**Product**
A small round wheeled robot with open electronics that follows lines and solves line mazes. Learners program it themselves.

**Who needs it**
Schools, clubs and teaching labs order it from our catalogue. They need a robot that runs on a classroom table and shows how it is built.

**Goals**
- Follows 19 mm black tape on white and recognises crossings and dead ends.
- Turns on the spot.
- Shows short text, makes sounds and takes commands without a computer.
- Leaves room for learners' own circuits, an add-on deck on M3 screws and, later, wheel-turn measurement.

**Targets**
- Yearly volume: 2,000.
- Fits a 135 mm circle and stands no more than 50 mm high.
- Weighs no more than 260 g with cells.
- Runs at 0.7 m/s or more on a level floor.
- Keeps that speed as the supply falls from 6 V to 4.8 V, so that a tuned program stays tuned.
- Crosses tape edges and mat joints 0.5 mm high.
- Line readers never touch the floor, even in the hardest stop.
- A jammed wheel does no lasting damage.

**Must work with**
- AA cells (IEC R6), 6 V nominal, changed by a pupil without tools.
- Six-pin AVR programmers, 2 x 3 pins at 2.54 mm.
- Serial radio modules with six pins in line at 2.54 mm.

**Environment**
Indoors, on dusty floors and tables, with frequent handling.

**Our shop**
- We assemble circuit boards and finish products by hand at the bench.
- The volume pays only for small, simple moulds.
- We have nobody to make up wiring looms.

# The design

**1. What the brief asks of the drive**

I allow 230 g: 100 g of cells and 130 g for the rest. That is 2.26 N on the floor. If the centre of mass lies 4 mm behind the axle and the tail support 51 mm behind it, the tail carries 2.26 x 4/51 = 0.18 N and each wheel 1.04 N.

With rubber at a friction coefficient of about 0.9, a 42 mm wheel slips at 1.04 x 0.9 x 0.021 = 0.02 N m. More torque than that is wasted. Speed and a steady supply are the harder demands.

**2. The circuit board is the chassis**

A separate chassis plate would need stand-offs and wires to every motor and cell. We have nobody to make looms. So one round FR4 board, 120 mm across and 1.6 mm thick, carries everything, and its copper replaces the harness.

Bending is small. About 0.7 N of cells and board hangs 30 mm ahead of the axle, which gives under 1 MPa across the 71 mm neck between the wheels.

**3. Two driven wheels on one diameter, one ball at the tail**

A steered wheel needs a steering motor and a pivot besides the drive. Two driven wheels turn the robot on the spot without either, and a passive ball completes the three-point stance.

The wheels stand in notches, so their outer faces, 55.1 mm from the centre, stay inside the board's circle. The robot then turns without sweeping extra room. Each tyre clears the notch by 1 mm at its inner face.

**4. Wheel size sets the height of everything**

The 10 mm high motors lie flat on the board, so the axle is 5 mm above its top. With 42 mm wheels, the board's underside is 14.4 mm over the floor. That leaves room for a 12 mm ball and for parts underneath.

A 32 mm wheel would leave 9.4 mm, less than the ball. At the same 364 rpm it would reach only 0.61 m/s.

**5. Motors on a fixed rail**

I choose N20 gearmotors with 50:1 spur gears, rated at 250 rpm on 6 V. Straight from the cells they give 0.55 m/s at best and 0.44 m/s at 4.8 V. A faster gear would lift both figures, but speed would still fade with the cells.

A converter therefore raises the supply to 9.25 V. No-load speed is 250 x 9.25/6 = 385 rpm. I count on 364 rpm, which is 0.80 m/s.

- **Torque:** rated 0.015 N m and 0.049 N m stalled at 6 V, against 0.02 N m at slip. A jammed wheel on the full rail draws 0.5 A instead of 0.36 A, so it sees about 0.049 x 0.5/0.36 = 0.07 N m until its fuse opens.
- **Bearing and shaft:** 1.04 N acts 6.2 mm outside the middle of the front bush. The shaft's 0.7 mm tail, held about 5.5 mm behind that bush, takes 1.04 x 6.2/5.5 = 1.2 N. At its root, 3.4 mm away, the wheel load alone gives about 120 MPa. In a jam the last gear's teeth push with 0.07/0.00285 = 25 N, 1.45 mm behind the bush, which alone gives about 650 MPa. Plain steel may not carry that, so the motor's maker must confirm the shaft's strength, or the driver needs a current limit.
- **Supply:** 0.6 A available on 4.8 V cells, 0.43 A needed at the rated load. A sudden reversal asks for more, so a voltage detector brakes the motors when the rail falls to 6.4 V, and the logic keeps its 5 V.
- **Jam:** each motor has a resettable fuse, which opens within seconds at the 0.5 A stall current.

A moulded PA6 bracket clamps each motor down with two M2 screws. Its feet stand 0.2 mm off the board, so the screws load the motor and not the feet.

The gearbox stands 4.2 mm out of its bracket. Left bare, its gears would be open to dust and hair there, and pupils bend over this robot. A thin PA6 cap, pressed on, closes that part and the two open screw holes in the gearbox's face, with a 0.2 mm joint left at the bracket. Its corners reach 8.5 mm from the axis, which leaves 10.8 - 8.5 = 2.3 mm to the turning hub. In front, the face lies 6.1 mm and the hub's boss 5 mm inside the wheel's middle, so a cap 0.6 mm thick leaves 6.1 - 5 - 0.6 = 0.5 mm.

**6. Cells ahead of and behind the axle**

One flat block of four cells would have to sit on the motor brackets, 27.3 mm over the floor. With the display above it, the robot would be about 52 mm high, over the limit.

Two holders of two cells, centred 29.2 mm ahead and 32.6 mm behind, sit directly on the board and nearly balance. The display plugs in above the rear pair, with its top at 40.5 mm. The tyres, at 42 mm, remain the highest point.

**7. Line readers on a lower board**

Reflectance sensors work a few millimetres from the floor, and the main board is 14.4 mm up. A second, curved board hangs 8 mm below the nose on a 2 x 7 pin strip, which is both its support and its connection.

Five sensors lie on a 55 mm radius at 0, 12 and 30 degrees to each side. Their sideways gaps are 11.4 and 16.1 mm, so 19 mm tape anywhere between the outer two covers at least one. The outer pair sees crossings.

**8. What happens in a hard stop**

With the centre of mass about 23 mm high, the ball lifts when braking exceeds 9.81 x 4/23 = 1.7 m/s². The tyres can brake much harder, so the nose will dip.

More weight at the tail would delay this but take grip from the wheels. Instead, two low 3 mm lamps under the sensor board serve as skids. They hang 1.2 mm over the floor and stop the dip at 1.3 degrees, with sensors 1.7 mm high about 1.8 mm clear.

**9. How the pieces are made**

- **Both boards:** FR4, etched, drilled and routed, then populated in our own shop.
- **Hubs:** ABS, moulded in two plates.
- **Tyres:** natural rubber, pressed round a loose core, because the hollow is wider than its mouth. The rubber must stretch off that core.
- **Motor brackets and gearbox caps:** PA6, moulded in two plates with no slides.
- **Cell holders:** PP, which lets the wings spring. The core rises through the floor to shape their undersides, and a slide forms each end.
- **Caster housing and cover:** PA6, moulded in two plates with no slides. Windows in the housing would let dust out, but they need four slides, which is no simple mould, so its wall is closed. Whether enough dust falls out through the ball's mouth has to be tested.
- **Link strips and terminal tags:** 0.3 mm nickel-plated brass, laser-cut and stamped respectively.
- **Bought:** gearmotors, 8 x 2 character display, balls, springs, tubular rivets, screws, connectors, switches, buzzer and electronic parts.

**10. Wiring**

Each motor has two short bare wires from its tags straight down into pads. Tracks, pin strips and cell contacts carry the rest.

**11. Assembly**

1. Populate the main board; solder switch, buzzer, lamps, sockets and headers.
2. Solder skid lamps and pin strip to the sensor board, and that to the main board.
3. Put the balls in the caster, press in the cover and screw the unit on from above.
4. Rivet springs and contacts into the holders, bolt each down with one M3 screw and solder its tags.
5. Press nuts and motor into each bracket and the cap onto the gearbox, fit the tyre to the hub and press the wheel on the shaft.
6. Set each drive on its pegs, screw it from below and solder its wires.
7. Fit jumpers and cells, then plug in the display.

For service, each drive comes off with two screws and two solder joints. A pin through the hub's end hole pushes the wheel off.

**12. Check against the brief**

- **135 mm circle:** met, 120 mm.
- **50 mm height:** met, 42 mm without a radio module or deck. Above the radio socket 50 - 24.5 = 25.5 mm is left; a longer upright module needs an angled socket, or the buyer's word that the limit leaves it out. This is still open.
- **260 g:** met by estimate, 230 g; to be weighed.
- **0.7 m/s:** met by calculation, 0.80 m/s.
- **Same speed from 6 V to 4.8 V:** to be tested; the rail is designed to hold 9.25 V.
- **19 mm tape, crossings and dead ends:** spacing met; reading to be tested on real floors.
- **0.5 mm edges:** met in steady running, with 1.2 mm under the skids and 0.7 mm while the ball stands on an edge. While braking, the skids must slide over the edge; to be tested.
- **Readers off the floor:** met, about 1.8 mm left at full dip.
- **Jammed wheel:** to be tested with the fuses, once the shaft's strength or a current limit is settled.
- **AA cells without tools:** met, but the display must be unplugged to reach the rear pair.
- **Turning on the spot, text, sound and commands:** met, with two driven wheels, display, buzzer and three user keys.
- **Programmer and radio:** met, with a keyed 2 x 3 header and a six-way socket.
- **Add-ons:** deck and learners' circuits met, with four M3 holes and spare pads. Wheel-turn measurement is to be tested: each hub has twelve teeth for an optical reader, but no reader is fitted.
- **Small, simple moulds:** not shown for the cell holder, with two slides, and the tyre, with its loose core. Both need a moulder's price at 4,000 a year.

Weak spots that stay open:
- No strap holds the cells, so a fall upside down can lift one out. A strap or further-reaching wings must be added.
- Without encoders fitted, distance is only estimated from time. Measuring it needs optical readers added at the hubs' teeth.
- Hard braking puts the skids on the floor, where they will wear. Their life has to be measured and a wear limit set for changing them.

design.py (build123d, millimetres) builds the pieces and their assembly, and ends with product, the parts list, where each made piece names the folder of its shop programs. Its other words: bodies: what moves as one, the first standing still; joins: how the copies of a body hold; joints: a tree, each at 0 in the pose drawn; holds_by: the pair that keeps a setting, or hand, or load; couples: gears, screws, belts and cables; rolls: how it runs on the floor; cables: drawn only; order: each copy with the way it comes from, and how far; show: about six seconds of the product at work; along: threaded on before the wire is fixed; yearly: how many are made in a year; spec: the ratings, loads, sizes and flows of such a product; drives: what moves each axis; unit: two parts of one bought reducer or screw. Part 1 of 2:

FILE: design.py
"""The axle lies along x, the nose points to -y."""

import math

from build123d import *


UP = (Align.CENTER, Align.CENTER, Align.MIN)
DOWN = (Align.CENTER, Align.CENTER, Align.MAX)
SIDES = (1, -1)  # left, right
DRAFT = 0.6  # degrees, on all mouldings
SLOPE = math.tan(math.radians(DRAFT))

# Gearmotor N20; z runs along the shaft from the gearbox's face
MOTOR_W, MOTOR_H = 12, 10
GEARBOX_L, CAN_L, CAP_L, CAN_WALL = 9, 15, 1.1, 0.5
PLATE_T, MIDDLE_PLATE_Z = 0.8, -5.2
POST_D, POST_AT = 2, (-3.7, 3)
FACE_HOLE_D, FACE_HOLES_APART = 1.6, 9
BUSH_D, BUSH_H, REAR_BOSS_D, REAR_BOSS_H = 3.9, 0.6, 5, 1.2
SHAFT_D, SHAFT_FLAT, SHAFT_L = 3, 2.5, 9.3
TAGS_APART, TAG_W, TAG_L, TAG_T = 7, 1.5, 1.5, 0.3
MODULE = 0.15
STAGES = [(15, 32), (14, 33), (13, 35), (10, 38)]  # teeth of pinion and wheel, 51.45 : 1
MESH_Z = [(-7.0, -6.1), (-4.9, -4.1), (-3.5, -2.6), (-2.2, -0.9)]  # where each wheel runs
GEAR_PIN_D, GEAR_PIN_ANGLE, GEAR_PLAY = 0.7, 34, 0.04
ROTOR_SHAFT_D, ROTOR_D, ROTOR_Z, COMMUTATOR_D = 1, 8.2, (-18.5, -12), 2
FIRST_PIN = Vector(MODULE * sum(STAGES[0]) / 2, 0).rotate(Axis.Z, GEAR_PIN_ANGLE)
THIRD_PIN = Vector(MODULE * sum(STAGES[2]) / 2, 0).rotate(Axis.Z, GEAR_PIN_ANGLE + 180)
CAN_END = -GEARBOX_L - CAN_L
GEARBOX_X = 39.7

# Wheel 42 x 19; z runs outward from the middle of the tread
WHEEL_D, TYRE_W, TRACK = 42, 18.6, 91.6
TYRE_WALL, CROWN, SHOULDER, SEAM_W, SEAM_H = 2.8, 0.8, 3, 0.4, 0.1
LUGS, GROOVE_DEPTH, GROOVE_W, GROOVE_WAVE, GROOVE_STEP = 20, 1.2, 2.4, 1.2, 0.5
TYRE_STRETCH = 0.9  # on the diameter
RIM_D, RIM_BORE, HUB_W = 26, 21.6, 16.4
HUB_TEETH, TOOTH_H = 12, 2.6
HUB_RIB_T, HUB_RIB_H = 1.5, 1.5  # they keep the beads apart
WEB_Z, WEB_T, SPOKES, SPOKE_T = 5, 2, 6, 1.2
BOSS_D, BOSS_Z, STOP_T, STOP_HOLE = 6.4, -5, 1, 1.6  # the shaft ends on a stop, and a pin through its hole pushes it out
SHAFT_PRESS, SHAFT_GRIP = 0.03, 2.8  # the straight end of the bore
CRUSH, CRUSH_R = 0.1, 0.25  # three ribs along the bore, which the shaft flattens
AXLE_Z = WHEEL_D / 2
SHAFT_END = GEARBOX_X + SHAFT_L - TRACK / 2

# Boards
BOARD_D, BOARD_T = 120, 1.6
NOTCH_X, NOTCH_L, NOTCH_R = 35.5, 44.4, 0.6
TOP = AXLE_Z - MOTOR_H / 2
UNDER = TOP - BOARD_T
DECK_HOLES = [(s * 35.2, y) for s in SIDES for y in (-36.5, 42)]
M2_HOLE, M3_HOLE, PIN_HOLE, SMALL_HOLE, TAG_HOLE = 2.2, 3.2, 1, 0.8, 1.2
SENSOR_BOARD_D, SENSOR_BOARD_W, SENSOR_BOARD_BACK, SENSOR_BOARD_CORNER = 116, 68, -42, 1  # soldered under the nose, set back 2 mm from the edge
SENSOR_R, SENSOR_ANGLES = 55, (30, 12, 0, -12, -30)  # from the nose toward the left wheel
SKID_ANGLE, SKID_H, SKID_TAIL = 21, 3.6, 2.6  # two low lamps between the sensors, domes down, are the nose's skids
PEG_D, PEG_HOLE, PEG_H = 1.3, 1.4, 1.2  # pegs locate the brackets and the caster in the board

# Headers and sockets, 2.54 mm
PITCH, PIN, BAR_H, TAIL, PIN_OUT = 2.54, 0.64, 2.5, 3, 6
SOCKET_H, SOCKET_FLOOR, SLEEVE, SLEEVE_BORE = 8.5, 1.5, 1.3, 0.6
ISP_L, ISP_W, ISP_H, ISP_WALL, ISP_KEY = 15.2, 8.8, 8.8, 1.15, 4.4
JUMPER_H = 6
STACK_H, STACK_TAIL = 8, 2.4  # the pin strip between the two boards
SENSOR_TOP = UNDER - STACK_H

# Motor bracket; its origin lies in the plane of its feet
BRACKET_X, BRACKET_L, BRACKET_W, BRACKET_ROOF = 29.5, 12, 14, 1.3
SCREW_X, SCREWS_APART, EAR_D, EAR_T = 28.4, 18, 7.6, 3
NUT_POCKET, NUT_GRIP, NUT_SEAT = 4.1, 3.9, 1.4  # the pocket narrows toward its floor and grips the nut
CLAMP_GAP = 0.2  # the feet stand clear of the board, so the screws draw the whole roof down on can and gearbox
MOTOR_PLAY, SIDE_RIB_R, SIDE_RIB_PRESS = 0.1, 0.6, 0.04  # two ribs on each leg centre the motor
KEEPER_T, KEEPER_W, KEEPER_H, KEEPER_PLAY, KEEPER_LEAD = 0.8, 0.9, 1.4, 0.1, 0.4  # corner blocks on both sides of the gearbox's middle plate
BRACKET_PEGS_APART = 23.4
CHANNEL_H = MOTOR_H - CLAMP_GAP

# Gearbox cap, over the part of the gearbox that stands out of the bracket
GEAR_CAP_WALL, GEAR_CAP_FACE, GEAR_CAP_GAP = 0.8, 0.6, 0.2
GEAR_CAP_L = GEARBOX_X - BRACKET_X - BRACKET_L / 2 - GEAR_CAP_GAP

# Cell holder for two IEC R6 (AA) cells
CELL_D, CELL_L, CELL_NUB_D, CELL_NUB_H, CELLS_APART = 14.3, 50.3, 5.1, 1.2, 15.3
HOLDER_Y = (-29.2, 32.6)
HOLDER_L, HOLDER_W, HOLDER_H, HOLDER_FLOOR, HOLDER_END, HOLDER_CORNER = 57.6, 31.8, 15.4, 1.2, 1.8, 4.5
SIDE_H, WING_X, WING_ANGLE, WING_CORNER, CELL_PLAY = 7.4, (8.2, 24.4), 60, 2, 0.15
FIN_T, FIN_L, FIN_H, FIN_TALL_L = 1, 9.5, 14.8, 1.3  # the fin is tall only beyond the cells' ends, so that a cell rolls over it
RAMP_W, RAMP_WINDOW, LEDGE_W = 3, 1.8, 8  # a ramp over each plus contact, with a window in the floor under it; a ledge under the link strip
RECESS_D, RECESS_X = 7.4, 28.1
SLIT_W, SLIT_Z = 1, (7.5, 12.5)
STRIP_T, STRIP_W, LEG_W, LEGS_APART = 0.3, 7, 0.9, 4.4
EYELET_D, EYELET_WALL, EYELET_FLANGE, EYELET_FLANGE_H, EYELET_ROLL, EYELET_ROLL_H, EYELET_HOLE = 3, 0.3, 4.4, 0.4, 4.4, 0.5, 3.2
SPRING_WIRE, SPRING_BASE_D, SPRING_TIP_D, SPRING_TURNS, SPRING_FREE = 0.6, 9.6, 5.2, 3, 8  # the eyelet's flange and its anvil pass through the tip coil
CELL_Z = HOLDER_FLOOR + CELL_D / 2
INNER_X = HOLDER_L / 2 - HOLDER_END
GRIP = RECESS_X - INNER_X + STRIP_T
SPRING_FITTED = 2 * INNER_X - STRIP_T - EYELET_FLANGE_H - CELL_L
LEG_X = -RECESS_X - STRIP_T / 2
# Each ramp: the end wall that carries it, the height of its lower edge, and how far it stands out there
RAMPS = [(1, CELL_Z + STRIP_W / 2 + 0.2, STRIP_T + EYELET_FLANGE_H - 0.05), (-1, CELL_Z + CELL_NUB_D / 2 + 0.4, EYELET_FLANGE_H - 0.05)]

# Ball caster; its bosses lie on the diagonal of its own axes, its small balls along them
CASTER_Y, BALL_D, BALL_PLAY = 51, 12, 0.15
CASTER_D, CASTER_LOW, CASTER_EDGE, MOUTH_D, MOUTH_STEP, LIP_D, LIP_Z = 16, 1.6, 1.3, 11.2, 0.5, 10, 2.6
CASTER_SCREWS_APART, CASTER_BOSS_D, CASTER_BOSS_LOW, CASTER_TURN = 17, 4.8, 4.4, 45
PILOT_D, PILOT_DEPTH, CASTER_HOLE = 1.7, 7.6, 2.4
SMALL_BALL_D, SMALL_BALL_ANGLE = 2, 30
COVER_D, COVER_EAR_D, COVER_T = 15.4, 5.4, 1.2  # the red cover is also the spacer under the board
SPIGOT_H, SPIGOT_WALL, SPIGOT_PLAY, CASTER_PEGS_APART = 2.2, 0.9, 0.05, 8
CASTER_TOP = UNDER - COVER_T
SMALL_BALL_R = (BALL_D + SMALL_BALL_D) / 2 * math.cos(math.radians(SMALL_BALL_ANGLE))
SMALL_BALL_Z = BALL_D / 2 + (BALL_D + SMALL_BALL_D) / 2 * math.sin(math.radians(SMALL_BALL_ANGLE))

# Display 0802; its origin is the middle of its pins, on top of its board
LCD_Y, LCD_Z = 13.4, 35.5
LCD_W, LCD_FRONT, LCD_BACK = 40, -2.6, 27.6
LCD_HOLE_D, LCD_HOLES_APART, LCD_HOLE_Y = 2.4, 35.4, 1
BEZEL_W, BEZEL_L, BEZEL_H, BEZEL_T, BEZEL_Y = 38, 21.8, 5, 0.4, 15.4
VIEW_W, VIEW_L, GLASS_T = 30.4, 13.9, 2.2
LCD_EAR_D, LCD_EAR_HOLE, LCD_EAR_Y, LCD_EAR_Z = 4, 2, 29.8, 2
LUG_W, LUG_FOOT, LUGS_APART = 2, 1.8, 28.5  # the bezel's lugs, folded under the board

# Parts on top of the main board
BUZZER_AT, BUZZER_D, BUZZER_H, BUZZER_HOLE, BUZZER_PINS = (43.7, -28.2), 12, 8.5, 2.2, 6.5
CAN_CAP_AT, CAN_CAP_D, CAN_CAP_H, CAN_CAP_BASE, CAN_CAP_FOOT = [(32.7, -26, 90), (18.9, 12.5, 0), (-18.9, 12.5, 180)], 6.3, 7.7, 6.6, 1  # 1 mm clear of the holder's wall, which springs out for a cell
LED_AT = {"green": [(-16, -48.3)], "red": [(16, -48.3), (46.2, 25.8)]}
LED_D, LED_FLANGE, LED_H, LED_LEG = 3, 3.8, 5.2, 0.5
SWITCH_AT, SWITCH_W, SWITCH_H, STEM_W, STEM_TOP, SWITCH_TRAVEL, SWITCH_PITCH, SWITCH_ROWS = (38.4, 27.2), 7, 7, 3, 12, 2.5, 2, 5
RESET_AT = (39.2, 35.8, 0)
USER_KEY_AT = [(-13.3, 54.8, 0), (0, 56.4, 0), (13.3, 54.8, 0)]  # a finger's radius behind the holder
KEY_L, KEY_W, KEY_H, KEY_BUTTON, KEY_TOP, KEY_TRAVEL, KEY_SPAN = 6, 3.5, 1.8, (2.8, 1.4), 2.5, 0.25, 8
ISP_AT, RADIO_AT, NOSE_AT = (-43.1, -26.8), (-44, 26.2), (0, -49.8)
JUMPER_AT = [(-11.1, -10.9), (6.7, -10.9)]
CRYSTAL_AT, CRYSTAL_PINS = (-32, -18.4), 4.88
INDUCTOR_AT, INDUCTOR_W, INDUCTOR_H, INDUCTOR_CORNER, INDUCTOR_CORE_D = (28.6, 25), 10, 4, 2.2, 8  # underneath
TRIMMER_AT, TRIMMER_L, TRIMMER_W, TRIMMER_BASE, TRIMMER_D, TRIMMER_H = [(11.6, 9.2, 0), (-7, -16.4, 180)], 3.8, 3.4, 0.6, 3, 1.3  # underneath
MOTOR_PAD_X = GEARBOX_X + CAN_END - TAG_L / 2 - 1


def grid(at, columns, rows=1, dx=PITCH, dy=PITCH, turn=0):
    """The middles of a field of pins, column by column."""
    spots = [Vector((i - (columns - 1) / 2) * dx, (k - (rows - 1) / 2) * dy).rotate(Axis.Z, turn) for i in range(columns) for k in range(rows)]
    return [(at[0] + p.X, at[1] + p.Y) for p in spots]


# Plated holes of the main board, by the part that stands in them: (drill, middles)
PINS = {
    "display": (PIN_HOLE, grid((0, LCD_Y), 7, 2)),
    "nose": (PIN_HOLE, grid(NOSE_AT, 7, 2)),
    "isp": (PIN_HOLE, grid(ISP_AT, 3, 2)),
    "radio": (PIN_HOLE, grid(RADIO_AT, 6)),
    "switch": (PIN_HOLE, grid(SWITCH_AT, 3, 2, dx=SWITCH_PITCH, dy=SWITCH_ROWS)),
    "buzzer": (PIN_HOLE, grid(BUZZER_AT, 2, dx=BUZZER_PINS)),
    "crystal": (SMALL_HOLE, grid(CRYSTAL_AT, 1, 2, dy=CRYSTAL_PINS)),
    **{f"jumper {k}": (PIN_HOLE, grid(at, 2)) for k, at in enumerate(JUMPER_AT)},
    **{f"lamp {k}": (PIN_HOLE, grid(at, 1, 2)) for k, at in enumerate(LED_AT["green"] + LED_AT["red"])},
    **{f"motor {k}": (PIN_HOLE, grid((s * MOTOR_PAD_X, 0), 1, 2, dy=TAGS_APART)) for k, s in enumerate(SIDES)},
    **{f"holder {k}": (TAG_HOLE, grid((LEG_X, y), 1, 2, dy=LEGS_APART)) for k, y in enumerate(HOLDER_Y)},
}
# Empty pads for the user's own parts
SPARE_PADS = {
    "middle front": (PIN_HOLE, grid((0, -2.1), 7, 2)),
    "middle rear": (PIN_HOLE, grid((0, 5.6), 7, 2)),
    **{f"rear row {k}": (PIN_HOLE, grid(at, 6)) for k, at in enumerate([(-42.6, 29.8), (-40.1, 33.4), (-38.7, 36.9)])},
    **{f"nose inner {k}": (PIN_HOLE, grid((s * 22.7, -51.6), 3, 2, turn=s * 24)) for k, s in enumerate(SIDES)},
    **{f"nose outer {k}": (PIN_HOLE, grid((s * 39.4, -40.7), 3, 2, turn=s * 44)) for k, s in enumerate(SIDES)},
}
# Open holes that tie the ground pours of both sides together
GROUND_HOLES = [*grid((29.3, 0), 3, 4, dx=3.2, dy=3.9), *grid((32.6, 0), 1, 2, dy=21.4), *grid((-29, 0), 3, 4, dx=2, dy=3.9), *grid((-19.8, 1.2), 1, 4, dy=4.3),
                *[spot for at in [(-3.8, -21.7), (3.8, -21.7), (7, 33.8), (-20.3, 45), (24.6, 45), (-32.6, 47)] for spot in grid(at, 3, dx=2)]]
BRACKET_HOLES = [(s * SCREW_X, t * SCREWS_APART / 2) for s in SIDES for t in SIDES]
PEG_HOLES = grid((0, 0), 2, 2, dx=2 * SCREW_X, dy=BRACKET_PEGS_APART) + grid((0, CASTER_Y), 2, dx=CASTER_PEGS_APART)
HOLDER_HOLES = [(0, y) for y in HOLDER_Y]
CASTER_HOLES = grid((0, CASTER_Y), 2, dx=CASTER_SCREWS_APART)
SKID_AT = [(s * SENSOR_R * math.sin(math.radians(SKID_ANGLE)), -SENSOR_R * math.cos(math.radians(SKID_ANGLE)), s * SKID_ANGLE) for s in SIDES]
SKID_PINS = [grid((x, y), 2, turn=turn) for x, y, turn in SKID_AT]
LUG_AT = grid((0, BEZEL_Y), 2, 2, dx=LUGS_APART, dy=BEZEL_L - BEZEL_T)


# ---------------------------------------------------------------- boards


def main_board_outline():
    with BuildSketch() as outline:
        Circle(BOARD_D / 2)
        with Locations(*[(s * (NOTCH_X + BOARD_D / 4), 0) for s in SIDES]):
            RectangleRounded(BOARD_D / 2, NOTCH_L, NOTCH_R, mode=Mode.SUBTRACT)  # wheel notches
    return outline.sketch


def make_main_board():
    fixings = [(M3_HOLE, DECK_HOLES + HOLDER_HOLES), (M2_HOLE, BRACKET_HOLES), (CASTER_HOLE, CASTER_HOLES), (PEG_HOLE, PEG_HOLES)]
    with BuildPart() as board:
        extrude(main_board_outline(), amount=BOARD_T)
        with BuildSketch():
            for drill, spots in [*fixings, *PINS.values(), *SPARE_PADS.values(), (SMALL_HOLE, GROUND_HOLES)]:
                with Locations(*spots):
                    Circle(drill / 2)
        extrude(amount=BOARD_T, mode=Mode.SUBTRACT)
    return board.part


def sensor_board_outline():
    with BuildSketch() as outline:
        Circle(SENSOR_BOARD_D / 2)
        with Locations((0, SENSOR_BOARD_BACK)):
            Rectangle(SENSOR_BOARD_W, BOARD_D, align=(Align.CENTER, Align.MAX), mode=Mode.INTERSECT)
        fillet(outline.vertices(), SENSOR_BOARD_CORNER)
    return outline.sketch


def make_sensor_board():
    with BuildPart() as board:
        extrude(sensor_board_outline(), amount=BOARD_T)
        with Locations(*PINS["nose"][1], *SKID_PINS[0], *SKID_PINS[1]):
            Hole(PIN_HOLE / 2)
    return board.part


# ---------------------------------------------------------------- wheel


def tread_groove():
    """One wavy groove across the tread; its halves meet with a step at the seam."""
    r, half = WHEEL_D / 2, TYRE_W / 2
    with BuildPart() as groove:
        for s in SIDES:
            for height, width in ((r - 4, GROOVE_W / 2), (r + 0.5, GROOVE_W + 0.2)):
                with BuildSketch(Plane((height, 0, 0), x_dir=(0, 0, s), z_dir=(1, 0, 0))):
                    with BuildLine():
                        flanks = [ThreePointArc((0, v - GROOVE_STEP / 2), (half / 2, v - GROOVE_WAVE), (half + 0.5, v - GROOVE_STEP)) for v in (-width / 2, width / 2)]
                        for end in (0, 1):
                            Line(flanks[0] @ end, flanks[1] @ end)
                    make_face()
            loft()
        with BuildSketch(Plane.XZ):  # the carcass is the groove's floor
            with BuildLine():
                floor, run_out = r - GROOVE_DEPTH, r - CROWN - SHOULDER - 1.2
                crown = ThreePointArc((floor - CROWN, SHOULDER - half), (floor, 0), (floor - CROWN, half - SHOULDER))
                for s in SIDES:
                    RadiusArc(crown @ (s > 0), (run_out, s * (half + 0.3)), -s * 1.6 * SHOULDER)
                Polyline((run_out, half + 0.3), (run_out, TYRE_W), (0, TYRE_W), (0, -TYRE_W), (run_out, -TYRE_W), (run_out, -half - 0.3))
            make_face()
        revolve(axis=Axis.Z, mode=Mode.SUBTRACT)
    return groove.part


def tyre_room():
    """The section of the hollow inside the tyre."""
    with BuildSketch(Plane.XZ) as room:
        Rectangle(WHEEL_D / 2 - TYRE_WALL, TYRE_W - 2 * TYRE_WALL, align=(Align.MIN, Align.CENTER))
        fillet(room.vertices().group_by(Axis.X)[-1], SHOULDER)
    return room.sketch


def make_tyre():
    r, half, bead = WHEEL_D / 2 - SEAM_H, TYRE_W / 2, (RIM_D - TYRE_STRETCH) / 2
    groove, room = tread_groove(), tyre_room()
    with BuildPart() as tyre:
        with BuildSketch(Plane.XZ) as section:
            with BuildLine():
                ThreePointArc((r - CROWN, -half), (r, 0), (r - CROWN, half))
                Polyline((r - CROWN, half), (bead, half), (bead, -half), (r - CROWN, -half))
            make_face()
            fillet(section.vertices().group_by(Axis.X)[-1], SHOULDER)
            chamfer(section.vertices().group_by(Axis.X)[0], 0.4)
            with Locations((r, 0)):
                Rectangle(2 * SEAM_H, SEAM_W)  # the seam round the middle
        revolve(axis=Axis.Z)
        revolve(room, axis=Axis.Z, mode=Mode.SUBTRACT)
        with PolarLocations(0, LUGS):
            add(groove, mode=Mode.SUBTRACT)
    return tyre.part


def d_section(d, flat):
    """A D shaft's section, the flat toward +y."""
    with BuildSketch() as section:
        Circle(d / 2)
        with Locations((0, flat - d / 2)):
            Rectangle(d, d, align=(Align.CENTER, Align.MIN), mode=Mode.SUBTRACT)
    return section.sketch


def make_hub():
    half, seat, rim, bore, boss, web_top = HUB_W / 2, TYRE_W / 2 - TYRE_WALL, RIM_D / 2, RIM_BORE / 2, BOSS_D / 2, WEB_Z + WEB_T
    d_bore = d_section(SHAFT_D - SHAFT_PRESS, SHAFT_FLAT - SHAFT_PRESS)  # N20 shaft, 3 mm with a flat
    ribs = [(SHAFT_FLAT - SHAFT_D / 2, 90), (SHAFT_D / 2, 210), (SHAFT_D / 2, 330)]
    with BuildPart() as hub:
        with BuildSketch(Plane.XZ) as section:
            lean = 2 * SLOPE * (half + WEB_Z)
            Polygon((bore, -half), (rim - 0.4, -half), (rim, 0.4 - half), (rim, -seat), (rim + SLOPE * seat, 0), (rim, seat), (rim, half - 0.4), (rim - 0.4, half),
                    (bore + 0.5, half), (bore + 0.2, web_top), (boss, web_top), (boss - 0.3, half), (0, half), (0, BOSS_Z), (boss - lean - 0.3, BOSS_Z), (boss - lean, BOSS_Z + 0.3),
                    (boss, WEB_Z), (bore - lean, WEB_Z), align=None)
            fillet(section.vertices().filter_by(lambda v: 0 < v.X < rim - 1 and WEB_Z - 0.1 < v.Y < web_top + 0.1), 0.6)  # where the web meets boss and rim
        revolve(axis=Axis.Z)
        with BuildSketch(Plane.XY.offset(-half)):  # the gaps between the encoder teeth
            with PolarLocations((rim + bore) / 2, HUB_TEETH, 180 / HUB_TEETH):
                Rectangle(2 * (rim - bore), math.pi * (rim + bore) / HUB_TEETH / 2)
        extrude(amount=TOOTH_H, taper=2, mode=Mode.SUBTRACT)
        with BuildSketch():  # ribs between the tyre's beads
            with PolarLocations(rim + HUB_RIB_H, HUB_TEETH):
                Rectangle(HUB_RIB_H + 1, HUB_RIB_T, align=(Align.MAX, Align.CENTER))
        extrude(amount=seat, both=True, taper=1)
        with BuildSketch(Plane.XY.offset(web_top)):  # spokes on the outer face
            with PolarLocations((boss + bore) / 2, SPOKES):
                Rectangle(bore - boss + 2, SPOKE_T)
        extrude(amount=half - web_top - 0.4, taper=2)
        extrude(Plane.XY.offset(SHAFT_END) * d_bore, amount=-SHAFT_GRIP, mode=Mode.SUBTRACT)
        extrude(Plane.XY.offset(SHAFT_END - SHAFT_GRIP) * d_bore, amount=SHAFT_END - SHAFT_GRIP - BOSS_Z, dir=(0, 0, -1), taper=-DRAFT, mode=Mode.SUBTRACT)
        with Locations(*[Vector(reach - CRUSH + CRUSH_R, 0, BOSS_Z + 0.1).rotate(Axis.Z, angle) for reach, angle in ribs]):
            Cylinder(CRUSH_R, SHAFT_END - BOSS_Z, align=UP)
        with Locations((0, 0, BOSS_Z)):
            Cone(SHAFT_D / 2 + 0.3, SHAFT_D / 2 - 0.7, 1, align=UP, mode=Mode.SUBTRACT)  # lead-in
        with Locations((0, 0, SHAFT_END)):
            Cone(STOP_HOLE / 2, STOP_HOLE / 2 + 0.05, STOP_T, align=UP, mode=Mode.SUBTRACT)
        with Locations((0, 0, SHAFT_END + STOP_T)):
            Cone(SHAFT_D / 2 + 0.1, SHAFT_D / 2 + 0.2, half - SHAFT_END - STOP_T, align=UP, mode=Mode.SUBTRACT)
    return hub.part


# ---------------------------------------------------------------- motor bracket


def bracket_channel():
    """The section of the room for the 12 x 10 gearmotor."""
    top = (MOTOR_W + MOTOR_PLAY) / 2
    foot = top + SLOPE * CHANNEL_H
    side = [(foot + 0.3, -0.3), (foot, 0.3), (top, CHANNEL_H)]
    with BuildSketch(Plane.YZ) as channel:
        Polygon(*[(s * y, z) for s in SIDES for y, z in side[::s]], align=None)
        fillet(channel.vertices().group_by(Axis.Y)[-1], 0.4)
    return channel.sketch


def locating_peg(high):
    with BuildPart() as peg:
        Cylinder(PEG_D / 2, high, align=UP)
        chamfer(peg.edges().sort_by(Axis.Z)[-1], 0.3)
    return peg.part


def make_motor_bracket():
    ears = grid((SCREW_X - BRACKET_X, 0), 1, 2, dy=SCREWS_APART)
    plate_x = GEARBOX_X + MIDDLE_PLATE_Z - PLATE_T / 2 - BRACKET_X
    ribs = [(x, s * (MOTOR_W / 2 - SIDE_RIB_PRESS + SIDE_RIB_R), 1) for x in (-plate_x, plate_x) for s in SIDES]
    channel, peg = bracket_channel(), locating_peg(CLAMP_GAP + PEG_H)
    with BuildPart() as bracket:
        with BuildSketch():
            Rectangle(BRACKET_L, BRACKET_W)
        extrude(amount=CHANNEL_H + BRACKET_ROOF, taper=DRAFT)
        fillet(bracket.edges().group_by(Axis.Z)[-1].filter_by(Axis.X), 0.7)
        with BuildSketch():
            with Locations((ears[0][0], 0)):
                SlotCenterToCenter(SCREWS_APART, EAR_D, rotation=90)
        extrude(amount=EAR_T, taper=2 * DRAFT)
        fillet(bracket.edges().filter_by_position(Axis.Z, EAR_T - 0.01, EAR_T + 0.01).filter_by(lambda e: abs(e.center().Y) > BRACKET_W / 2), 0.3)
        extrude(channel, amount=BRACKET_L, both=True, mode=Mode.SUBTRACT)
        with BuildPart() as side_ribs:
            with Locations(*ribs):
                Cone(SIDE_RIB_R / 2, SIDE_RIB_R, 1.5, align=UP)  # lead-in
                with Locations((0, 0, 1.5)):
                    Cylinder(SIDE_RIB_R, CHANNEL_H - 2.5, align=UP)
            Box(BRACKET_L, MOTOR_W + 1, CHANNEL_H, align=UP, mode=Mode.INTERSECT)
        with BuildPart() as keepers:
            with BuildSketch(Plane.XZ):
                near, far, low = (PLATE_T + KEEPER_PLAY) / 2, (PLATE_T + KEEPER_PLAY) / 2 + KEEPER_T, CHANNEL_H - KEEPER_H
                for s in SIDES:
                    corners = [(near, CHANNEL_H), (near, low + 1.5 * KEEPER_LEAD), (near + KEEPER_LEAD, low), (far, low), (far, CHANNEL_H)]
                    Polygon(*[(plate_x + s * x, z) for x, z in corners[::s]], align=None)
            extrude(amount=MOTOR_W / 2 + 0.3, both=True)
            Box(2 * BRACKET_L, MOTOR_W - 2 * KEEPER_W, MOTOR_H, align=UP, mode=Mode.SUBTRACT)
        with BuildSketch(Plane.XY.offset(EAR_T)):  # pockets for ISO 4032 M2 nuts
            with Locations(*ears):
                RegularPolygon(NUT_POCKET / 2, 6, major_radius=False)
        extrude(amount=EAR_T - NUT_SEAT, dir=(0, 0, -1), taper=math.degrees(math.atan2((NUT_POCKET - NUT_GRIP) / 2, EAR_T - NUT_SEAT)), mode=Mode.SUBTRACT)
        with Locations(*ears):
            Hole(M2_HOLE / 2)
        with Locations(*grid((ears[0][0], 0), 1, 2, dy=BRACKET_PEGS_APART)):
            add(peg, rotation=(180, 0, 0))
    return bracket.part


def make_gearbox_cap():
    """In the gearmotor's axes: its floor lies on the gearbox's face, its mouth faces the bracket."""
    room = MOTOR_PLAY + 2 * SLOPE * GEAR_CAP_L
    with BuildPart() as cap:
        with BuildSketch(Plane.XY.offset(-GEAR_CAP_L)):
            RectangleRounded(MOTOR_W + room + 2 * GEAR_CAP_WALL, MOTOR_H + room + 2 * GEAR_CAP_WALL, 0.5 + GEAR_CAP_WALL)
        extrude(amount=GEAR_CAP_L + GEAR_CAP_FACE, taper=DRAFT)
        with BuildSketch(Plane.XY.offset(-GEAR_CAP_L)):
            RectangleRounded(MOTOR_W + room, MOTOR_H + room, 0.5)
        extrude(amount=GEAR_CAP_L, taper=DRAFT, mode=Mode.SUBTRACT)
        with GridLocations(MOTOR_W + 2 * (CRUSH_R - CRUSH), MOTOR_H / 2, 2, 2):  # ribs that the gearbox's front plate flattens
            with Locations((0, 0, 0.1)):
                Cone(0.1, CRUSH_R, 1.7, align=DOWN)
        with Locations(POST_AT, (-POST_AT[0], -POST_AT[1])):
            Hole(POST_D / 2 + 0.3)  # the gearbox's screw heads fill these
        Hole(BUSH_D / 2 + 0.1)
    return cap.part


# ---------------------------------------------------------------- cell holder


def wing_arc(radius, angle):
    return CELLS_APART / 2 + radius * math.cos(math.radians(angle)), CELL_Z + radius * math.sin(math.radians(angle))


def wing_rooms():
    """The rooms under the four wings, open through the floor."""
    inside = CELL_D / 2 + CELL_PLAY
    tip = wing_arc(inside, WING_ANGLE)
    with BuildPart() as rooms:
        for s in SIDES:
            with BuildSketch(Plane.YZ.offset(s * sum(WING_X) / 2)):
                with BuildLine():
                    ThreePointArc(*[wing_arc(inside, a) for a in (0, WING_ANGLE / 2, WING_ANGLE)])
                    Polyline(tip, (tip[0] - SLOPE * tip[1], 0), (CELLS_APART / 2 + inside + SLOPE * CELL_Z, 0), wing_arc(inside, 0))
                make_face()
                mirror(about=Plane.YZ)
            extrude(amount=(WING_X[1] - WING_X[0]) / 2 + 0.2, both=True)
    return rooms.part


def ramp_rooms():
    """The rooms under the two ramps, open through the floor."""
    with BuildPart() as rooms:
        for s, low, _ in RAMPS:
            with BuildSketch(Plane.XY.offset(low)):
                with Locations((s * (INNER_X + SLOPE * (low - CELL_Z) + 0.02 - RAMP_WINDOW / 2), -s * CELLS_APART / 2)):
                    Rectangle(RAMP_WINDOW, RAMP_W + 0.2)
            extrude(amount=low, dir=(0, 0, -1), taper=-DRAFT)
    return rooms.part


def tag_outline(play=0):
    """A terminal tag: an eye at the origin, and a leg that runs inward and down through the board."""
    inward, knee, foot = (CELLS_APART - LEGS_APART) / 2, 2.4 - CELL_Z, -CELL_Z - TAIL
    with BuildSketch() as outline:
        Circle(STRIP_W / 2 + play)
        SlotCenterPoint((inward / 2, knee / 2), (0, 0), 2.4 + 2 * play)
        with Locations((inward, knee)):
            Rectangle(LEG_W + 4 * play, knee - foot, align=(Align.CENTER, Align.MAX))
    return outline.sketch


def holder_recesses():
    """The outline of what is sunk into the end walls: at +x, and at -x, where the tags lie."""
    tag = tag_outline((RECESS_D - STRIP_W) / 2)
    with BuildSketch(Plane.YZ.offset(RECESS_X)) as link_end:
        with Locations(*[(s * CELLS_APART / 2, CELL_Z) for s in SIDES]):
            Circle(RECESS_D / 2)
        with Locations((0, sum(SLIT_Z) / 2)):
            SlotOverall(SLIT_Z[1] - SLIT_Z[0], SLIT_W, rotation=90)
    with BuildSketch(Plane.YZ.offset(-RECESS_X)) as tag_end:
        with Locations((-CELLS_APART / 2, CELL_Z)):
            add(tag)
        mirror(about=Plane.YZ)
    return link_end.sketch, tag_end.sketch


def make_cell_holder():
    inside, side = CELL_D / 2 + CELL_PLAY, HOLDER_W / 2
    outside = side - SLOPE * CELL_Z - CELLS_APART / 2
    rooms, windows, recesses = wing_rooms(), ramp_rooms(), holder_recesses()
    with BuildPart() as ends:
        with BuildSketch(Plane.YZ) as wall:
            Trapezoid(HOLDER_W, HOLDER_H, 90 - DRAFT, align=(Align.CENTER, Align.MIN))
            fillet(wall.vertices().group_by(Axis.Y)[-1], HOLDER_CORNER)
        extrude(amount=HOLDER_L, both=True)
        with BuildSketch(Plane.XZ) as thickness:
            with Locations(*[(s * (HOLDER_L - HOLDER_END - SLOPE * CELL_Z) / 2, 0) for s in SIDES]):
                Trapezoid(HOLDER_END + SLOPE * CELL_Z, HOLDER_H, 90 - DRAFT, align=(Align.CENTER, Align.MIN))
        extrude(amount=HOLDER_W, both=True, mode=Mode.INTERSECT)
        fillet(ends.edges().filter_by(lambda e: abs(e.center().X) > RECESS_X and e.center().Z > 1), 0.5)
    with BuildPart() as holder:
        with BuildSketch(Plane.YZ) as trough:  # floor, side walls and wings
            with BuildLine():
                Polyline(wing_arc(inside, 0), (CELLS_APART / 2 + inside - CELL_PLAY / 2, CELL_Z - 0.5), (CELLS_APART / 2 + inside - CELL_PLAY / 2 - SLOPE * CELL_Z, HOLDER_FLOOR), (0, HOLDER_FLOOR), (0, 0), (side, 0), wing_arc(outside, 0))
                for radius in (inside, outside):
                    ThreePointArc(*[wing_arc(radius, a) for a in (0, WING_ANGLE / 2, WING_ANGLE)])
                Line(wing_arc(inside, WING_ANGLE), wing_arc(outside, WING_ANGLE))
            make_face()
            fillet(trough.vertices().group_by(Axis.Y)[1].sort_by(Axis.X)[-1], 0.5)
            mirror(about=Plane.YZ)
        extrude(amount=INNER_X + 0.5, both=True)
        with BuildSketch(Plane.XZ) as gaps:  # the finger notch, and the slots that free the wings
            with Locations((0, SIDE_H)):
                Rectangle(HOLDER_L, HOLDER_H, align=(Align.CENTER, Align.MIN))
                with Locations(*[(s * sum(WING_X) / 2, 0) for s in SIDES]):
                    Trapezoid(WING_X[1] - WING_X[0], HOLDER_H, 88, align=(Align.CENTER, Align.MIN), mode=Mode.SUBTRACT)
            fillet(gaps.vertices().group_by(Axis.Y)[0].filter_by(lambda v: abs(v.X) < INNER_X), 0.9)
        extrude(amount=HOLDER_W, both=True, mode=Mode.SUBTRACT)
        fillet(holder.edges().filter_by(lambda e: e.center().Z > wing_arc(inside, WING_ANGLE)[1] and e.length < 2), WING_CORNER)
        add(ends.part)
        add(rooms, mode=Mode.SUBTRACT)
        for s, low, proud in RAMPS:  # they lead a cell's nub onto its contact
            with BuildSketch(Plane.XZ.offset(s * CELLS_APART / 2)):
                corners = [(INNER_X - proud, low), (INNER_X + 0.5, low), (INNER_X + 0.5, HOLDER_H - 0.3), (INNER_X + 0.1, HOLDER_H - 0.3)]
                Polygon(*[(s * x, z) for x, z in corners[::s]], align=None)
            extrude(amount=RAMP_W / 2, both=True)
        with Locations((INNER_X, 0)):  # the link strip stands here until it is riveted
            Box(2 * STRIP_T, LEDGE_W, CELL_Z - STRIP_W / 2, align=UP)
        add(windows, mode=Mode.SUBTRACT)
        with BuildPart() as fins:  # between the cells; a cell rolls over them
            with BuildSketch(Plane.XZ):
                Polygon((-INNER_X - 0.5, 0), (FIN_L - INNER_X, 0), (FIN_L - INNER_X - 0.3, SIDE_H), (FIN_TALL_L - INNER_X + 1.5, SIDE_H), (FIN_TALL_L - INNER_X + 0.3, SIDE_H + 1.5),
                        (FIN_TALL_L - INNER_X, FIN_H), (-INNER_X - 0.5, FIN_H), align=None)
                Polygon((INNER_X - FIN_L - 3, 0), (INNER_X - 3, 0), (INNER_X - 3.3, SIDE_H), (INNER_X - FIN_L - 2.7, SIDE_H), align=None)
            extrude(amount=FIN_T, both=True)
            with BuildSketch(Plane.YZ):
                Trapezoid(FIN_T + 0.06, HOLDER_H, 90 - DRAFT, align=(Align.CENTER, Align.MIN))
            extrude(amount=HOLDER_L, both=True, mode=Mode.INTERSECT)
        for s, recess in zip(SIDES, recesses):
            extrude(recess, amount=HOLDER_END, dir=(s, 0, 0), mode=Mode.SUBTRACT)
        with BuildSketch(Plane.YZ):
            with Locations(*[(s * CELLS_APART / 2, CELL_Z) for s in SIDES]):
                Circle(EYELET_HOLE / 2)
        extrude(amount=HOLDER_L, both=True, mode=Mode.SUBTRACT)
        Hole(M3_HOLE / 2)
    return holder.part


def make_link_strip():
    with BuildPart() as strip:
        with BuildSketch():
            SlotCenterToCenter(CELLS_APART, STRIP_W)
            with GridLocations(CELLS_APART, 0, 2, 1):
                Circle(EYELET_HOLE / 2, mode=Mode.SUBTRACT)
        extrude(amount=STRIP_T)
    return strip.part


def make_terminal_tag():
    with BuildPart() as tag:
        extrude(tag_outline(), amount=STRIP_T)
        Hole(EYELET_HOLE / 2)
    return tag.part


def eyelet(grip):
    """As set: the domed flange lies on z = 0, toward the cell; the end under the grip is rolled outside the holder."""
    with BuildPart() as rivet:
        Cylinder(EYELET_FLANGE / 2, EYELET_FLANGE_H / 4, align=UP)
        with Locations((0, 0, EYELET_FLANGE_H / 4)):
            Cone(EYELET_FLANGE / 2, EYELET_D / 2 + 0.2, 0.75 * EYELET_FLANGE_H, align=UP)
        Cylinder(EYELET_D / 2, grip, align=DOWN)
        with Locations((0, 0, -grip)):
            Cylinder(EYELET_ROLL / 2, EYELET_ROLL_H, align=DOWN)
        Hole(EYELET_D / 2 - EYELET_WALL)
        fillet(rivet.edges().group_by(Axis.Z)[0], 0.25)
    return rivet.part


def make_contact_eyelet():
    return eyelet(GRIP)


def make_spring_eyelet():
    return eyelet(GRIP + SPRING_WIRE)


def make_cell_spring():
    """A flat eye for the eyelet, then a cone of coils, drawn as the cell squeezes it."""
    eye, base, tip, rise = (EYELET_D + SPRING_WIRE) / 2 + 0.05, SPRING_BASE_D / 2, SPRING_TIP_D / 2, SPRING_FITTED - SPRING_WIRE + 0.1
    steps = [(eye, 0)] * 7 + [(eye + (base - eye) * k / 6, 0) for k in range(1, 7)]
    steps += [(base + (tip - base) * k / (8 * SPRING_TURNS), rise * min(k / (8 * SPRING_TURNS - 4), 1)) for k in range(1, 8 * SPRING_TURNS + 1)]
    with BuildPart() as spring:
        with BuildLine():
            coil = Spline(*[Vector(r, 0, z + SPRING_WIRE / 2).rotate(Axis.Z, 45 * k) for k, (r, z) in enumerate(steps)])
        with BuildSketch(Plane(coil @ 0, z_dir=coil % 0)):
            Circle(SPRING_WIRE / 2)
        sweep(path=coil, is_frenet=True)
    return spring.part


def make_cell():
    with BuildPart() as cell:
        Cylinder(CELL_D / 2, CELL_L - CELL_NUB_H, align=UP)
        fillet(cell.edges().filter_by(GeomType.CIRCLE), 0.5)
        Cylinder(CELL_NUB_D / 2, CELL_L, align=UP)
    return cell.part


# ---------------------------------------------------------------- caster


def make_caster_housing():
    room, tall = BALL_D / 2 + BALL_PLAY, CASTER_TOP - BALL_D / 2
    with BuildPart() as housing:
        with BuildSketch(Plane.XZ) as section:
            Polygon((0, CASTER_LOW), (CASTER_D / 2 - SLOPE * (CASTER_TOP - CASTER_LOW), CASTER_LOW), (CASTER_D / 2, CASTER_TOP), (0, CASTER_TOP), align=None)
            fillet(section.vertices().group_by(Axis.Y)[0].sort_by(Axis.X)[-1], CASTER_EDGE)
        revolve(axis=Axis.Z)
        with BuildSketch(Plane.XY.offset(CASTER_TOP)):
            SlotCenterToCenter(CASTER_SCREWS_APART, CASTER_BOSS_D, rotation=-CASTER_TURN)
        extrude(amount=CASTER_TOP - CASTER_BOSS_LOW, dir=(0, 0, -1), taper=DRAFT)
        ends = housing.faces().filter_by_position(Axis.Z, CASTER_BOSS_LOW - 0.01, CASTER_BOSS_LOW + 0.01)
        fillet(ends.edges().filter_by(lambda e: math.hypot(e.center().X, e.center().Y) > CASTER_D / 2), 0.5)
        with BuildSketch(Plane.XZ):  # the ball's room; its lip keeps the ball in
            with Locations((0, BALL_D / 2)):
                Circle(room)
                Rectangle(2 * room, 2 * room, align=(Align.CENTER, Align.MIN), mode=Mode.SUBTRACT)
            top = room + SLOPE * tall
            Polygon((0, BALL_D / 2), (room, BALL_D / 2), (top, CASTER_TOP - 0.3), (top + 0.3, CASTER_TOP), (0, CASTER_TOP), align=None)
            Polygon((0, CASTER_LOW), (MOUTH_D / 2, CASTER_LOW), (MOUTH_D / 2 - 0.1, CASTER_LOW + MOUTH_STEP), (LIP_D / 2 + 0.05, CASTER_LOW + MOUTH_STEP), (LIP_D / 2, LIP_Z), (0, LIP_Z), align=None)  # the stepped mouth
            split(bisect_by=Plane.YZ)
        revolve(axis=Axis.Z, mode=Mode.SUBTRACT)
        with Locations((0, 0, SMALL_BALL_Z - SMALL_BALL_D / 2 - 0.3)):  # pockets for the small balls
            with PolarLocations(SMALL_BALL_R, 4):
                Cone(SMALL_BALL_D / 2 + 0.1, SMALL_BALL_D / 2 + 0.2, tall, align=UP, mode=Mode.SUBTRACT)
        with Locations((0, 0, CASTER_TOP)):
            with PolarLocations(CASTER_SCREWS_APART / 2, 2, -CASTER_TURN):
                CounterSinkHole(PILOT_D / 2, CASTER_HOLE / 2, PILOT_DEPTH, 60)
    return housing.part


def make_caster_cover():  # spigot and pegs
    """Pressed into the housing, it shuts the balls in."""
    bore = BALL_D / 2 + BALL_PLAY + SLOPE * (CASTER_TOP - BALL_D / 2)
    spigot, peg = bore - SPIGOT_PLAY, locating_peg(PEG_H)
    with BuildPart() as cover:
        with BuildSketch():
            Circle(COVER_D / 2)
            SlotCenterToCenter(CASTER_SCREWS_APART, COVER_EAR_D, rotation=-CASTER_TURN)
        extrude(amount=COVER_T)
        with BuildSketch(Plane.XZ):
            Polygon((spigot - SPIGOT_WALL, 0), (spigot - SPIGOT_WALL + 0.05, -SPIGOT_H), (spigot - 0.35, -SPIGOT_H), (spigot - 0.05, 0.5 - SPIGOT_H), (spigot, 0), align=None)
        revolve(axis=Axis.Z)
        with PolarLocations(bore + CRUSH - 2 * CRUSH_R, 4, 45):  # ribs on the spigot, which the housing flattens
            Cylinder(2 * CRUSH_R, SPIGOT_H - 1, align=DOWN)
            with Locations((0, 0, 1 - SPIGOT_H)):
                Cone(CRUSH_R, 2 * CRUSH_R, 0.6, align=DOWN)
        with BuildSketch():  # pegs that bear on the small balls, and clock the cover in their pockets
            with PolarLocations(SMALL_BALL_R, 4):
                Circle(SMALL_BALL_D / 2 - 0.05)
        extrude(amount=CASTER_TOP - SMALL_BALL_Z - SMALL_BALL_D / 2, dir=(0, 0, -1), taper=3)
        with Locations((0, 0, COVER_T)):
            with PolarLocations(CASTER_PEGS_APART / 2, 2, -CASTER_TURN):
                add(peg)
        with PolarLocations(CASTER_SCREWS_APART / 2, 2, -CASTER_TURN):
            Hole(CASTER_HOLE / 2)
    return cover.part


def ball(d):
    with BuildPart() as part:
        Sphere(d / 2)
    return part.part


def make_caster_ball():
    return ball(BALL_D)


def make_support_ball():
    return ball(SMALL_BALL_D)


# ---------------------------------------------------------------- gearmotor


def gear_outline(teeth, first):
    """Spur teeth; first is the direction of one tooth, in degrees."""
    root, tip = MODULE * (teeth / 2 - 1.25), MODULE * (teeth / 2 + 1)
    corners = [Vector(r, 0).rotate(Axis.Z, first + (k + part) * 360 / teeth) for k in range(teeth) for r, part in ((root, -0.3), (tip, -0.08), (tip, 0.08), (root, 0.3))]
    with BuildSketch() as outline:
        Polygon(*corners, align=None)
    return outline.sketch


def pinion(stage):
    return gear_outline(STAGES[stage][0], GEAR_PIN_ANGLE + (180 if stage in (1, 2) else 0))


def gear_wheel(stage):
    teeth = STAGES[stage][1]
    return gear_outline(teeth, GEAR_PIN_ANGLE + (0 if stage in (1, 2) else 180) + 180 / teeth)


def can_outline(inset=0):
    with BuildSketch() as outline:
        Circle(MOTOR_W / 2 - inset)
        Rectangle(2 * MOTOR_W, MOTOR_H - 2 * inset, mode=Mode.INTERSECT)
    return outline.sketch


def make_gearbox_frame():
    posts = [POST_AT, (-POST_AT[0], -POST_AT[1])]
    with BuildPart() as frame:
        for z in (0, MIDDLE_PLATE_Z, PLATE_T - GEARBOX_L):
            with BuildSketch(Plane.XY.offset(z)):
                RectangleRounded(MOTOR_W, MOTOR_H, 0.5)
            extrude(amount=-PLATE_T)
        with Locations(FIRST_PIN + Vector(0, 0, MIDDLE_PLATE_Z)):
            Cylinder(MODULE * (STAGES[1][0] / 2 + 2), PLATE_T, align=DOWN, mode=Mode.SUBTRACT)  # the first gear's pinion passes here
        with Locations(*posts):
            Cylinder(POST_D / 2, GEARBOX_L, align=DOWN)
            Cylinder(POST_D / 2 + 0.2, 0.3, align=UP)  # screw heads
        with Locations(FIRST_PIN):
            Cylinder(GEAR_PIN_D / 2, GEARBOX_L, align=DOWN)
        with Locations(THIRD_PIN):
            Cylinder(GEAR_PIN_D / 2, PLATE_T - MIDDLE_PLATE_Z, align=DOWN)
        Cylinder(BUSH_D / 2, BUSH_H, align=UP)
        Cylinder((SHAFT_D + GEAR_PLAY) / 2, 2 * PLATE_T, mode=Mode.SUBTRACT)
        Hole((GEAR_PIN_D + GEAR_PLAY) / 2)
        with Locations((0, 0, -GEARBOX_L)):
            Cylinder(BUSH_D / 2, PLATE_T, align=UP, mode=Mode.SUBTRACT)  # seat of the can's bush
        with GridLocations(FACE_HOLES_APART, 0, 2, 1):
            Cylinder(FACE_HOLE_D / 2, PLATE_T, align=DOWN, mode=Mode.SUBTRACT)
    return frame.part


def cluster_gear(stage, start, end):
    """The wheel of one stage and the pinion of the next, on a hub from start to end."""
    wheel, small = gear_wheel(stage), pinion(stage + 1)
    with BuildPart() as gear:
        extrude(Plane.XY.offset(MESH_Z[stage][0]) * wheel, amount=MESH_Z[stage][1] - MESH_Z[stage][0])
        extrude(Plane.XY.offset(MESH_Z[stage][1]) * small, amount=end - MESH_Z[stage][1])
        with Locations((0, 0, start)):
            Cylinder(GEAR_PIN_D, MESH_Z[stage][0] - start, align=UP)
        Hole((GEAR_PIN_D + GEAR_PLAY) / 2)
    return gear.part


def make_first_gear():
    return cluster_gear(0, PLATE_T - GEARBOX_L + GEAR_PLAY, MESH_Z[1][1] + 0.2)


def make_second_gear():
    return cluster_gear(1, MIDDLE_PLATE_Z + GEAR_PLAY, MESH_Z[3][0] - GEAR_PLAY)


def make_third_gear():
    return cluster_gear(2, MIDDLE_PLATE_Z + GEAR_PLAY, -PLATE_T - GEAR_PLAY)


def make_output_shaft():
    wheel, flat = gear_wheel(3), d_section(SHAFT_D, SHAFT_FLAT)
    with BuildPart() as shaft:
        extrude(Plane.XY.offset(MESH_Z[3][0]) * wheel, amount=MESH_Z[3][1] - MESH_Z[3][0])
        with Locations((0, 0, MESH_Z[3][1])):
            Cylinder(SHAFT_D / 2, BUSH_H + 0.2 - MESH_Z[3][1], align=UP)
            Cylinder(GEAR_PIN_D / 2, MESH_Z[3][1] - MIDDLE_PLATE_Z + PLATE_T - 0.1, align=DOWN)  # the tail carries the second gear
        extrude(flat, amount=SHAFT_L)
        chamfer(shaft.edges().group_by(Axis.Z)[-1], 0.3)
    return shaft.part


def cap_keys():
    """The end cap's keys in the notches of the can."""
    with BuildSketch(Plane.XY.offset(CAN_END + CAP_L)) as keys:
        with GridLocations(0, MOTOR_H - CAN_WALL, 1, 2):
            Rectangle(2, CAN_WALL)
    return keys.sketch


def make_motor_can():
    outside, inside, keys = can_outline(), can_outline(CAN_WALL), cap_keys()
    with BuildPart() as can:
        extrude(Plane.XY.offset(-GEARBOX_L) * outside, amount=CAP_L - CAN_L)
        extrude(Plane.XY.offset(-GEARBOX_L - CAN_WALL) * inside, amount=-CAN_L, mode=Mode.SUBTRACT)
        extrude(keys, amount=1.2, mode=Mode.SUBTRACT)
        with Locations((0, 0, -GEARBOX_L)):
            Cylinder(BUSH_D / 2, 2 * PLATE_T)  # front bush
        Hole((ROTOR_SHAFT_D + GEAR_PLAY) / 2)
    return can.part


def make_motor_magnets():
    inside = can_outline(CAN_WALL)
    with BuildPart() as magnets:
        with BuildSketch(Plane.XY.offset(ROTOR_Z[0] - 1)):
            add(inside)
            Circle(ROTOR_D / 2 + 0.2, mode=Mode.SUBTRACT)
            Rectangle(ROTOR_D / 2, MOTOR_W, mode=Mode.SUBTRACT)
        extrude(amount=ROTOR_Z[1] - ROTOR_Z[0] + 2)
    return magnets.part


def make_motor_brushes():
    with BuildPart() as brushes:
        with Locations((0, 0, CAN_END - TAG_L)):
            with GridLocations(TAGS_APART, 0, 2, 1):
                Box(TAG_T, TAG_W, TAG_L + CAP_L + 1.6, align=UP)  # solder tags
        with BuildSketch(Plane.XY.offset(CAN_END + CAP_L + 0.6)):  # leaves on the commutator
            with PolarLocations(0, 2):
                touch = COMMUTATOR_D / 2
                Polygon((TAGS_APART / 2, 0.4), (TAGS_APART / 2, TAG_W / 2), (1.5, touch + 0.2), (-0.8, touch + 0.2), (-0.8, touch), (1.4, touch), align=None)
        extrude(amount=1)
    return brushes.part


def make_motor_end_cap():
    outside, keys, brushes = can_outline(), cap_keys(), make_motor_brushes()
    with BuildPart() as cap:
        extrude(Plane.XY.offset(CAN_END) * outside, amount=CAP_L)
        extrude(keys, amount=1.2)
        with Locations((0, 0, CAN_END)):
            Cylinder(REAR_BOSS_D / 2, REAR_BOSS_H, align=DOWN)
        Hole((ROTOR_SHAFT_D + GEAR_PLAY) / 2)
        add(brushes, mode=Mode.SUBTRACT)
    return cap.part

def make_motor_rotor():
    small, stack = pinion(0), ROTOR_Z[1] - ROTOR_Z[0]
    with BuildPart() as rotor:
        with BuildSketch(Plane.XY.offset(ROTOR_Z[0])):  # three poles
            Circle(ROTOR_D / 2)
            Circle(ROTOR_D / 2 - 0.6, mode=Mode.SUBTRACT)
            with PolarLocations(ROTOR_D / 2, 3, 60):
                Rectangle(2, 1.4, mode=Mode.SUBTRACT)
            with PolarLocations(ROTOR_D / 4 - 0.1, 3):
                Rectangle(ROTOR_D / 2 - 0.2, 1.2)
        extrude(amount=stack)
        with Locations((0, 0, sum(ROTOR_Z) / 2)):
            with PolarLocations(ROTOR_D / 4, 3):
                Box(2, 3, stack + 2.4)  # windings
        with Locations((0, 0, CAN_END + CAP_L + GEAR_PLAY)):
            Cylinder(COMMUTATOR_D / 2, -GEARBOX_L - PLATE_T - CAN_END - CAP_L - 2 * GEAR_PLAY, align=UP)  # commutator and spacer
        with Locations((0, 0, CAN_END - REAR_BOSS_H + 0.2)):
            Cylinder(ROTOR_SHAFT_D / 2, MESH_Z[0][1] - CAN_END + REAR_BOSS_H - 0.2, align=UP)
        extrude(Plane.XY.offset(MESH_Z[0][1]) * small, amount=-2)
    return rotor.part


# ---------------------------------------------------------------- display


def make_display_board():
    with BuildPart() as board:
        with Locations((0, (LCD_FRONT + LCD_BACK) / 2)):
            Box(LCD_W, LCD_BACK - LCD_FRONT, BOARD_T, align=DOWN)
        with Locations(*grid((0, LCD_HOLE_Y), 2, dx=LCD_HOLES_APART)):
            Hole(LCD_HOLE_D / 2)
        with Locations(*grid((0, 0), 7, 2)):
            Hole(PIN_HOLE / 2)
        with Locations(*LUG_AT):
            Box(LUG_W + 0.1, BEZEL_T + 0.1, BOARD_T, align=DOWN, mode=Mode.SUBTRACT)
    return board.part


def make_display_bezel():
    with BuildPart() as bezel:
        with Locations((0, BEZEL_Y)):
            Box(BEZEL_W, BEZEL_L, BEZEL_H, align=UP)
            fillet(bezel.edges().group_by(Axis.Z)[-1], 0.6)
            Box(BEZEL_W - 2 * BEZEL_T, BEZEL_L - 2 * BEZEL_T, BEZEL_H - BEZEL_T, align=UP, mode=Mode.SUBTRACT)
            Box(BEZEL_W - 14, 2 * BEZEL_L, 1.2, align=UP, mode=Mode.SUBTRACT)  # the skirt stands on four tabs
            with GridLocations(BEZEL_W, 0, 2, 1):
                Box(5, 2 * BEZEL_L, 1.2, align=UP, mode=Mode.SUBTRACT)
        with BuildSketch(Plane.XY.offset(BEZEL_H)):
            with Locations((0, BEZEL_Y)):
                RectangleRounded(VIEW_W, VIEW_L, 0.5)
        extrude(amount=-BEZEL_T, mode=Mode.SUBTRACT)
        with BuildSketch(Plane.XY.offset(BEZEL_H)):  # stiffening beads
            with Locations(*grid((0, BEZEL_Y), 1, 2, dy=(BEZEL_L + VIEW_L) / 2)):
                SlotOverall(BEZEL_W - 4, 0.9)
        extrude(amount=-BEZEL_T / 2, mode=Mode.SUBTRACT)
        with BuildSketch(Plane.XY.offset(LCD_EAR_Z)):  # mounting ears
            with Locations(*grid((0, LCD_EAR_Y), 2, dx=LCD_HOLES_APART - 1)):
                Circle(LCD_EAR_D / 2)
                Rectangle(LCD_EAR_D, LCD_EAR_Y - BEZEL_Y - BEZEL_L / 2 + BEZEL_T, align=(Align.CENTER, Align.MAX))
                Circle(LCD_EAR_HOLE / 2, mode=Mode.SUBTRACT)
        extrude(amount=BEZEL_T)
        for x, y in LUG_AT:
            with Locations((x, y)):
                Box(LUG_W, BEZEL_T, BOARD_T, align=DOWN)
            with Locations((x, y + math.copysign(LUG_FOOT - BEZEL_T, BEZEL_Y - y) / 2, -BOARD_T)):
                Box(LUG_W, LUG_FOOT, BEZEL_T, align=DOWN)
    return bezel.part


def make_display_glass():
    with BuildPart() as glass:
        with Locations((0, BEZEL_Y, BEZEL_H - BEZEL_T)):
            Box(BEZEL_W - 2 * BEZEL_T, BEZEL_L - 2 * BEZEL_T, GLASS_T, align=DOWN)
    return glass.part


def make_display_strips():  # conductive rubber between glass and board, and the controller under its epoxy
    with BuildPart() as strips:
        with Locations(*grid((0, BEZEL_Y), 1, 2, dy=BEZEL_L - 3)):
            Box(BEZEL_W - 4, 2, BEZEL_H - BEZEL_T - GLASS_T, align=UP)
        with Locations((0, BEZEL_Y, -BOARD_T)):
            Cone(4, 5.5, 1, align=DOWN)
    return strips.part


# ---------------------------------------------------------------- headers and sockets


def pins(columns, rows, low, high, side=PIN):
    with BuildPart() as part:
        with Locations(*[(x, y, low) for x, y in grid((0, 0), columns, rows)]):
            Box(side, side, high - low, align=UP)
        chamfer(part.edges().group_by(Axis.Z)[0] + part.edges().group_by(Axis.Z)[-1], side / 4)
    return part.part


def header_bar(columns, rows):
    with BuildPart() as bar:
        with BuildSketch() as outline:
            Rectangle(columns * PITCH, rows * PITCH)
            with GridLocations(PITCH, rows * PITCH, columns + 1, 2):
                Rectangle(PITCH / 4, PITCH / 4, rotation=45, mode=Mode.SUBTRACT)  # where the strip snaps
            with GridLocations(PITCH, PITCH, columns, rows):
                Rectangle(SLEEVE_BORE, SLEEVE_BORE, mode=Mode.SUBTRACT)
        extrude(amount=BAR_H)
    return bar.part


def socket_contacts(columns, rows, high):
    with BuildPart() as contacts:
        with GridLocations(PITCH, PITCH, columns, rows):
            with Locations((0, 0, -TAIL)):
                Box(SLEEVE_BORE, SLEEVE_BORE / 2, TAIL + SOCKET_FLOOR, align=UP)
            with Locations((0, 0, SOCKET_FLOOR / 2)):
                Box(SLEEVE, SLEEVE, high - 1.5 * SOCKET_FLOOR, align=UP)
            with Locations((0, 0, SOCKET_FLOOR)):
                Box(SLEEVE_BORE, SLEEVE_BORE, high, align=UP, mode=Mode.SUBTRACT)  # springs that grip a 0.64 mm pin
    return contacts.part


def socket_body(columns, rows, high):
    with BuildPart() as body:
        Box(columns * PITCH + 0.4, rows * PITCH, high, align=UP)
        with GridLocations(PITCH, PITCH, columns, rows):
            Box(SLEEVE_BORE, SLEEVE_BORE / 2, high, align=UP, mode=Mode.SUBTRACT)
            with Locations((0, 0, SOCKET_FLOOR / 2)):
                Box(SLEEVE, SLEEVE, high - 1.5 * SOCKET_FLOOR, align=UP, mode=Mode.SUBTRACT)
        with BuildSketch(Plane.XY.offset(high - SOCKET_FLOOR)):
            with GridLocations(PITCH, PITCH, columns, rows):
                Rectangle(PIN + 0.2, PIN + 0.2)
        extrude(amount=SOCKET_FLOOR, taper=-12, mode=Mode.SUBTRACT)  # leads the pin in
    return body.part


def make_display_socket():
    return socket_body(7, 2, SOCKET_H)


def make_display_socket_contacts():
    return socket_contacts(7, 2, SOCKET_H)


def make_display_header():
    return header_bar(7, 2)


def make_display_pins():
    return pins(7, 2, TOP + SOCKET_FLOOR - LCD_Z, BAR_H + 0.4)


def make_radio_socket():
    return socket_body(6, 1, SOCKET_H)


def make_radio_socket_contacts():
    return socket_contacts(6, 1, SOCKET_H)


def make_sensor_header():
    bar = header_bar(7, 2)
    with BuildPart() as bars:
        with Locations((0, 0, 0), (0, 0, STACK_H - BAR_H)):  # one against each board
            add(bar)
    return bars.part


def make_sensor_pins():
    return pins(7, 2, -STACK_TAIL, STACK_H + TAIL)


def make_jumper_header():
    return header_bar(2, 1)


def make_jumper_pins():
    return pins(2, 1, -TAIL, BAR_H + PIN_OUT)


def make_jumper_clip():
    with BuildPart() as clip:
        with Locations((0, 0, 1)):
            with GridLocations(PITCH, 0, 2, 1):
                Box(SLEEVE, SLEEVE, JUMPER_H - 2, align=UP)
        with Locations((0, 0, JUMPER_H - 0.5)):
            Box(PITCH - SLEEVE + 0.4, SLEEVE / 2, 1.5, align=DOWN)  # the bridge
        with GridLocations(PITCH, 0, 2, 1):
            Box(SLEEVE_BORE, SLEEVE_BORE, JUMPER_H, align=UP, mode=Mode.SUBTRACT)
    return clip.part
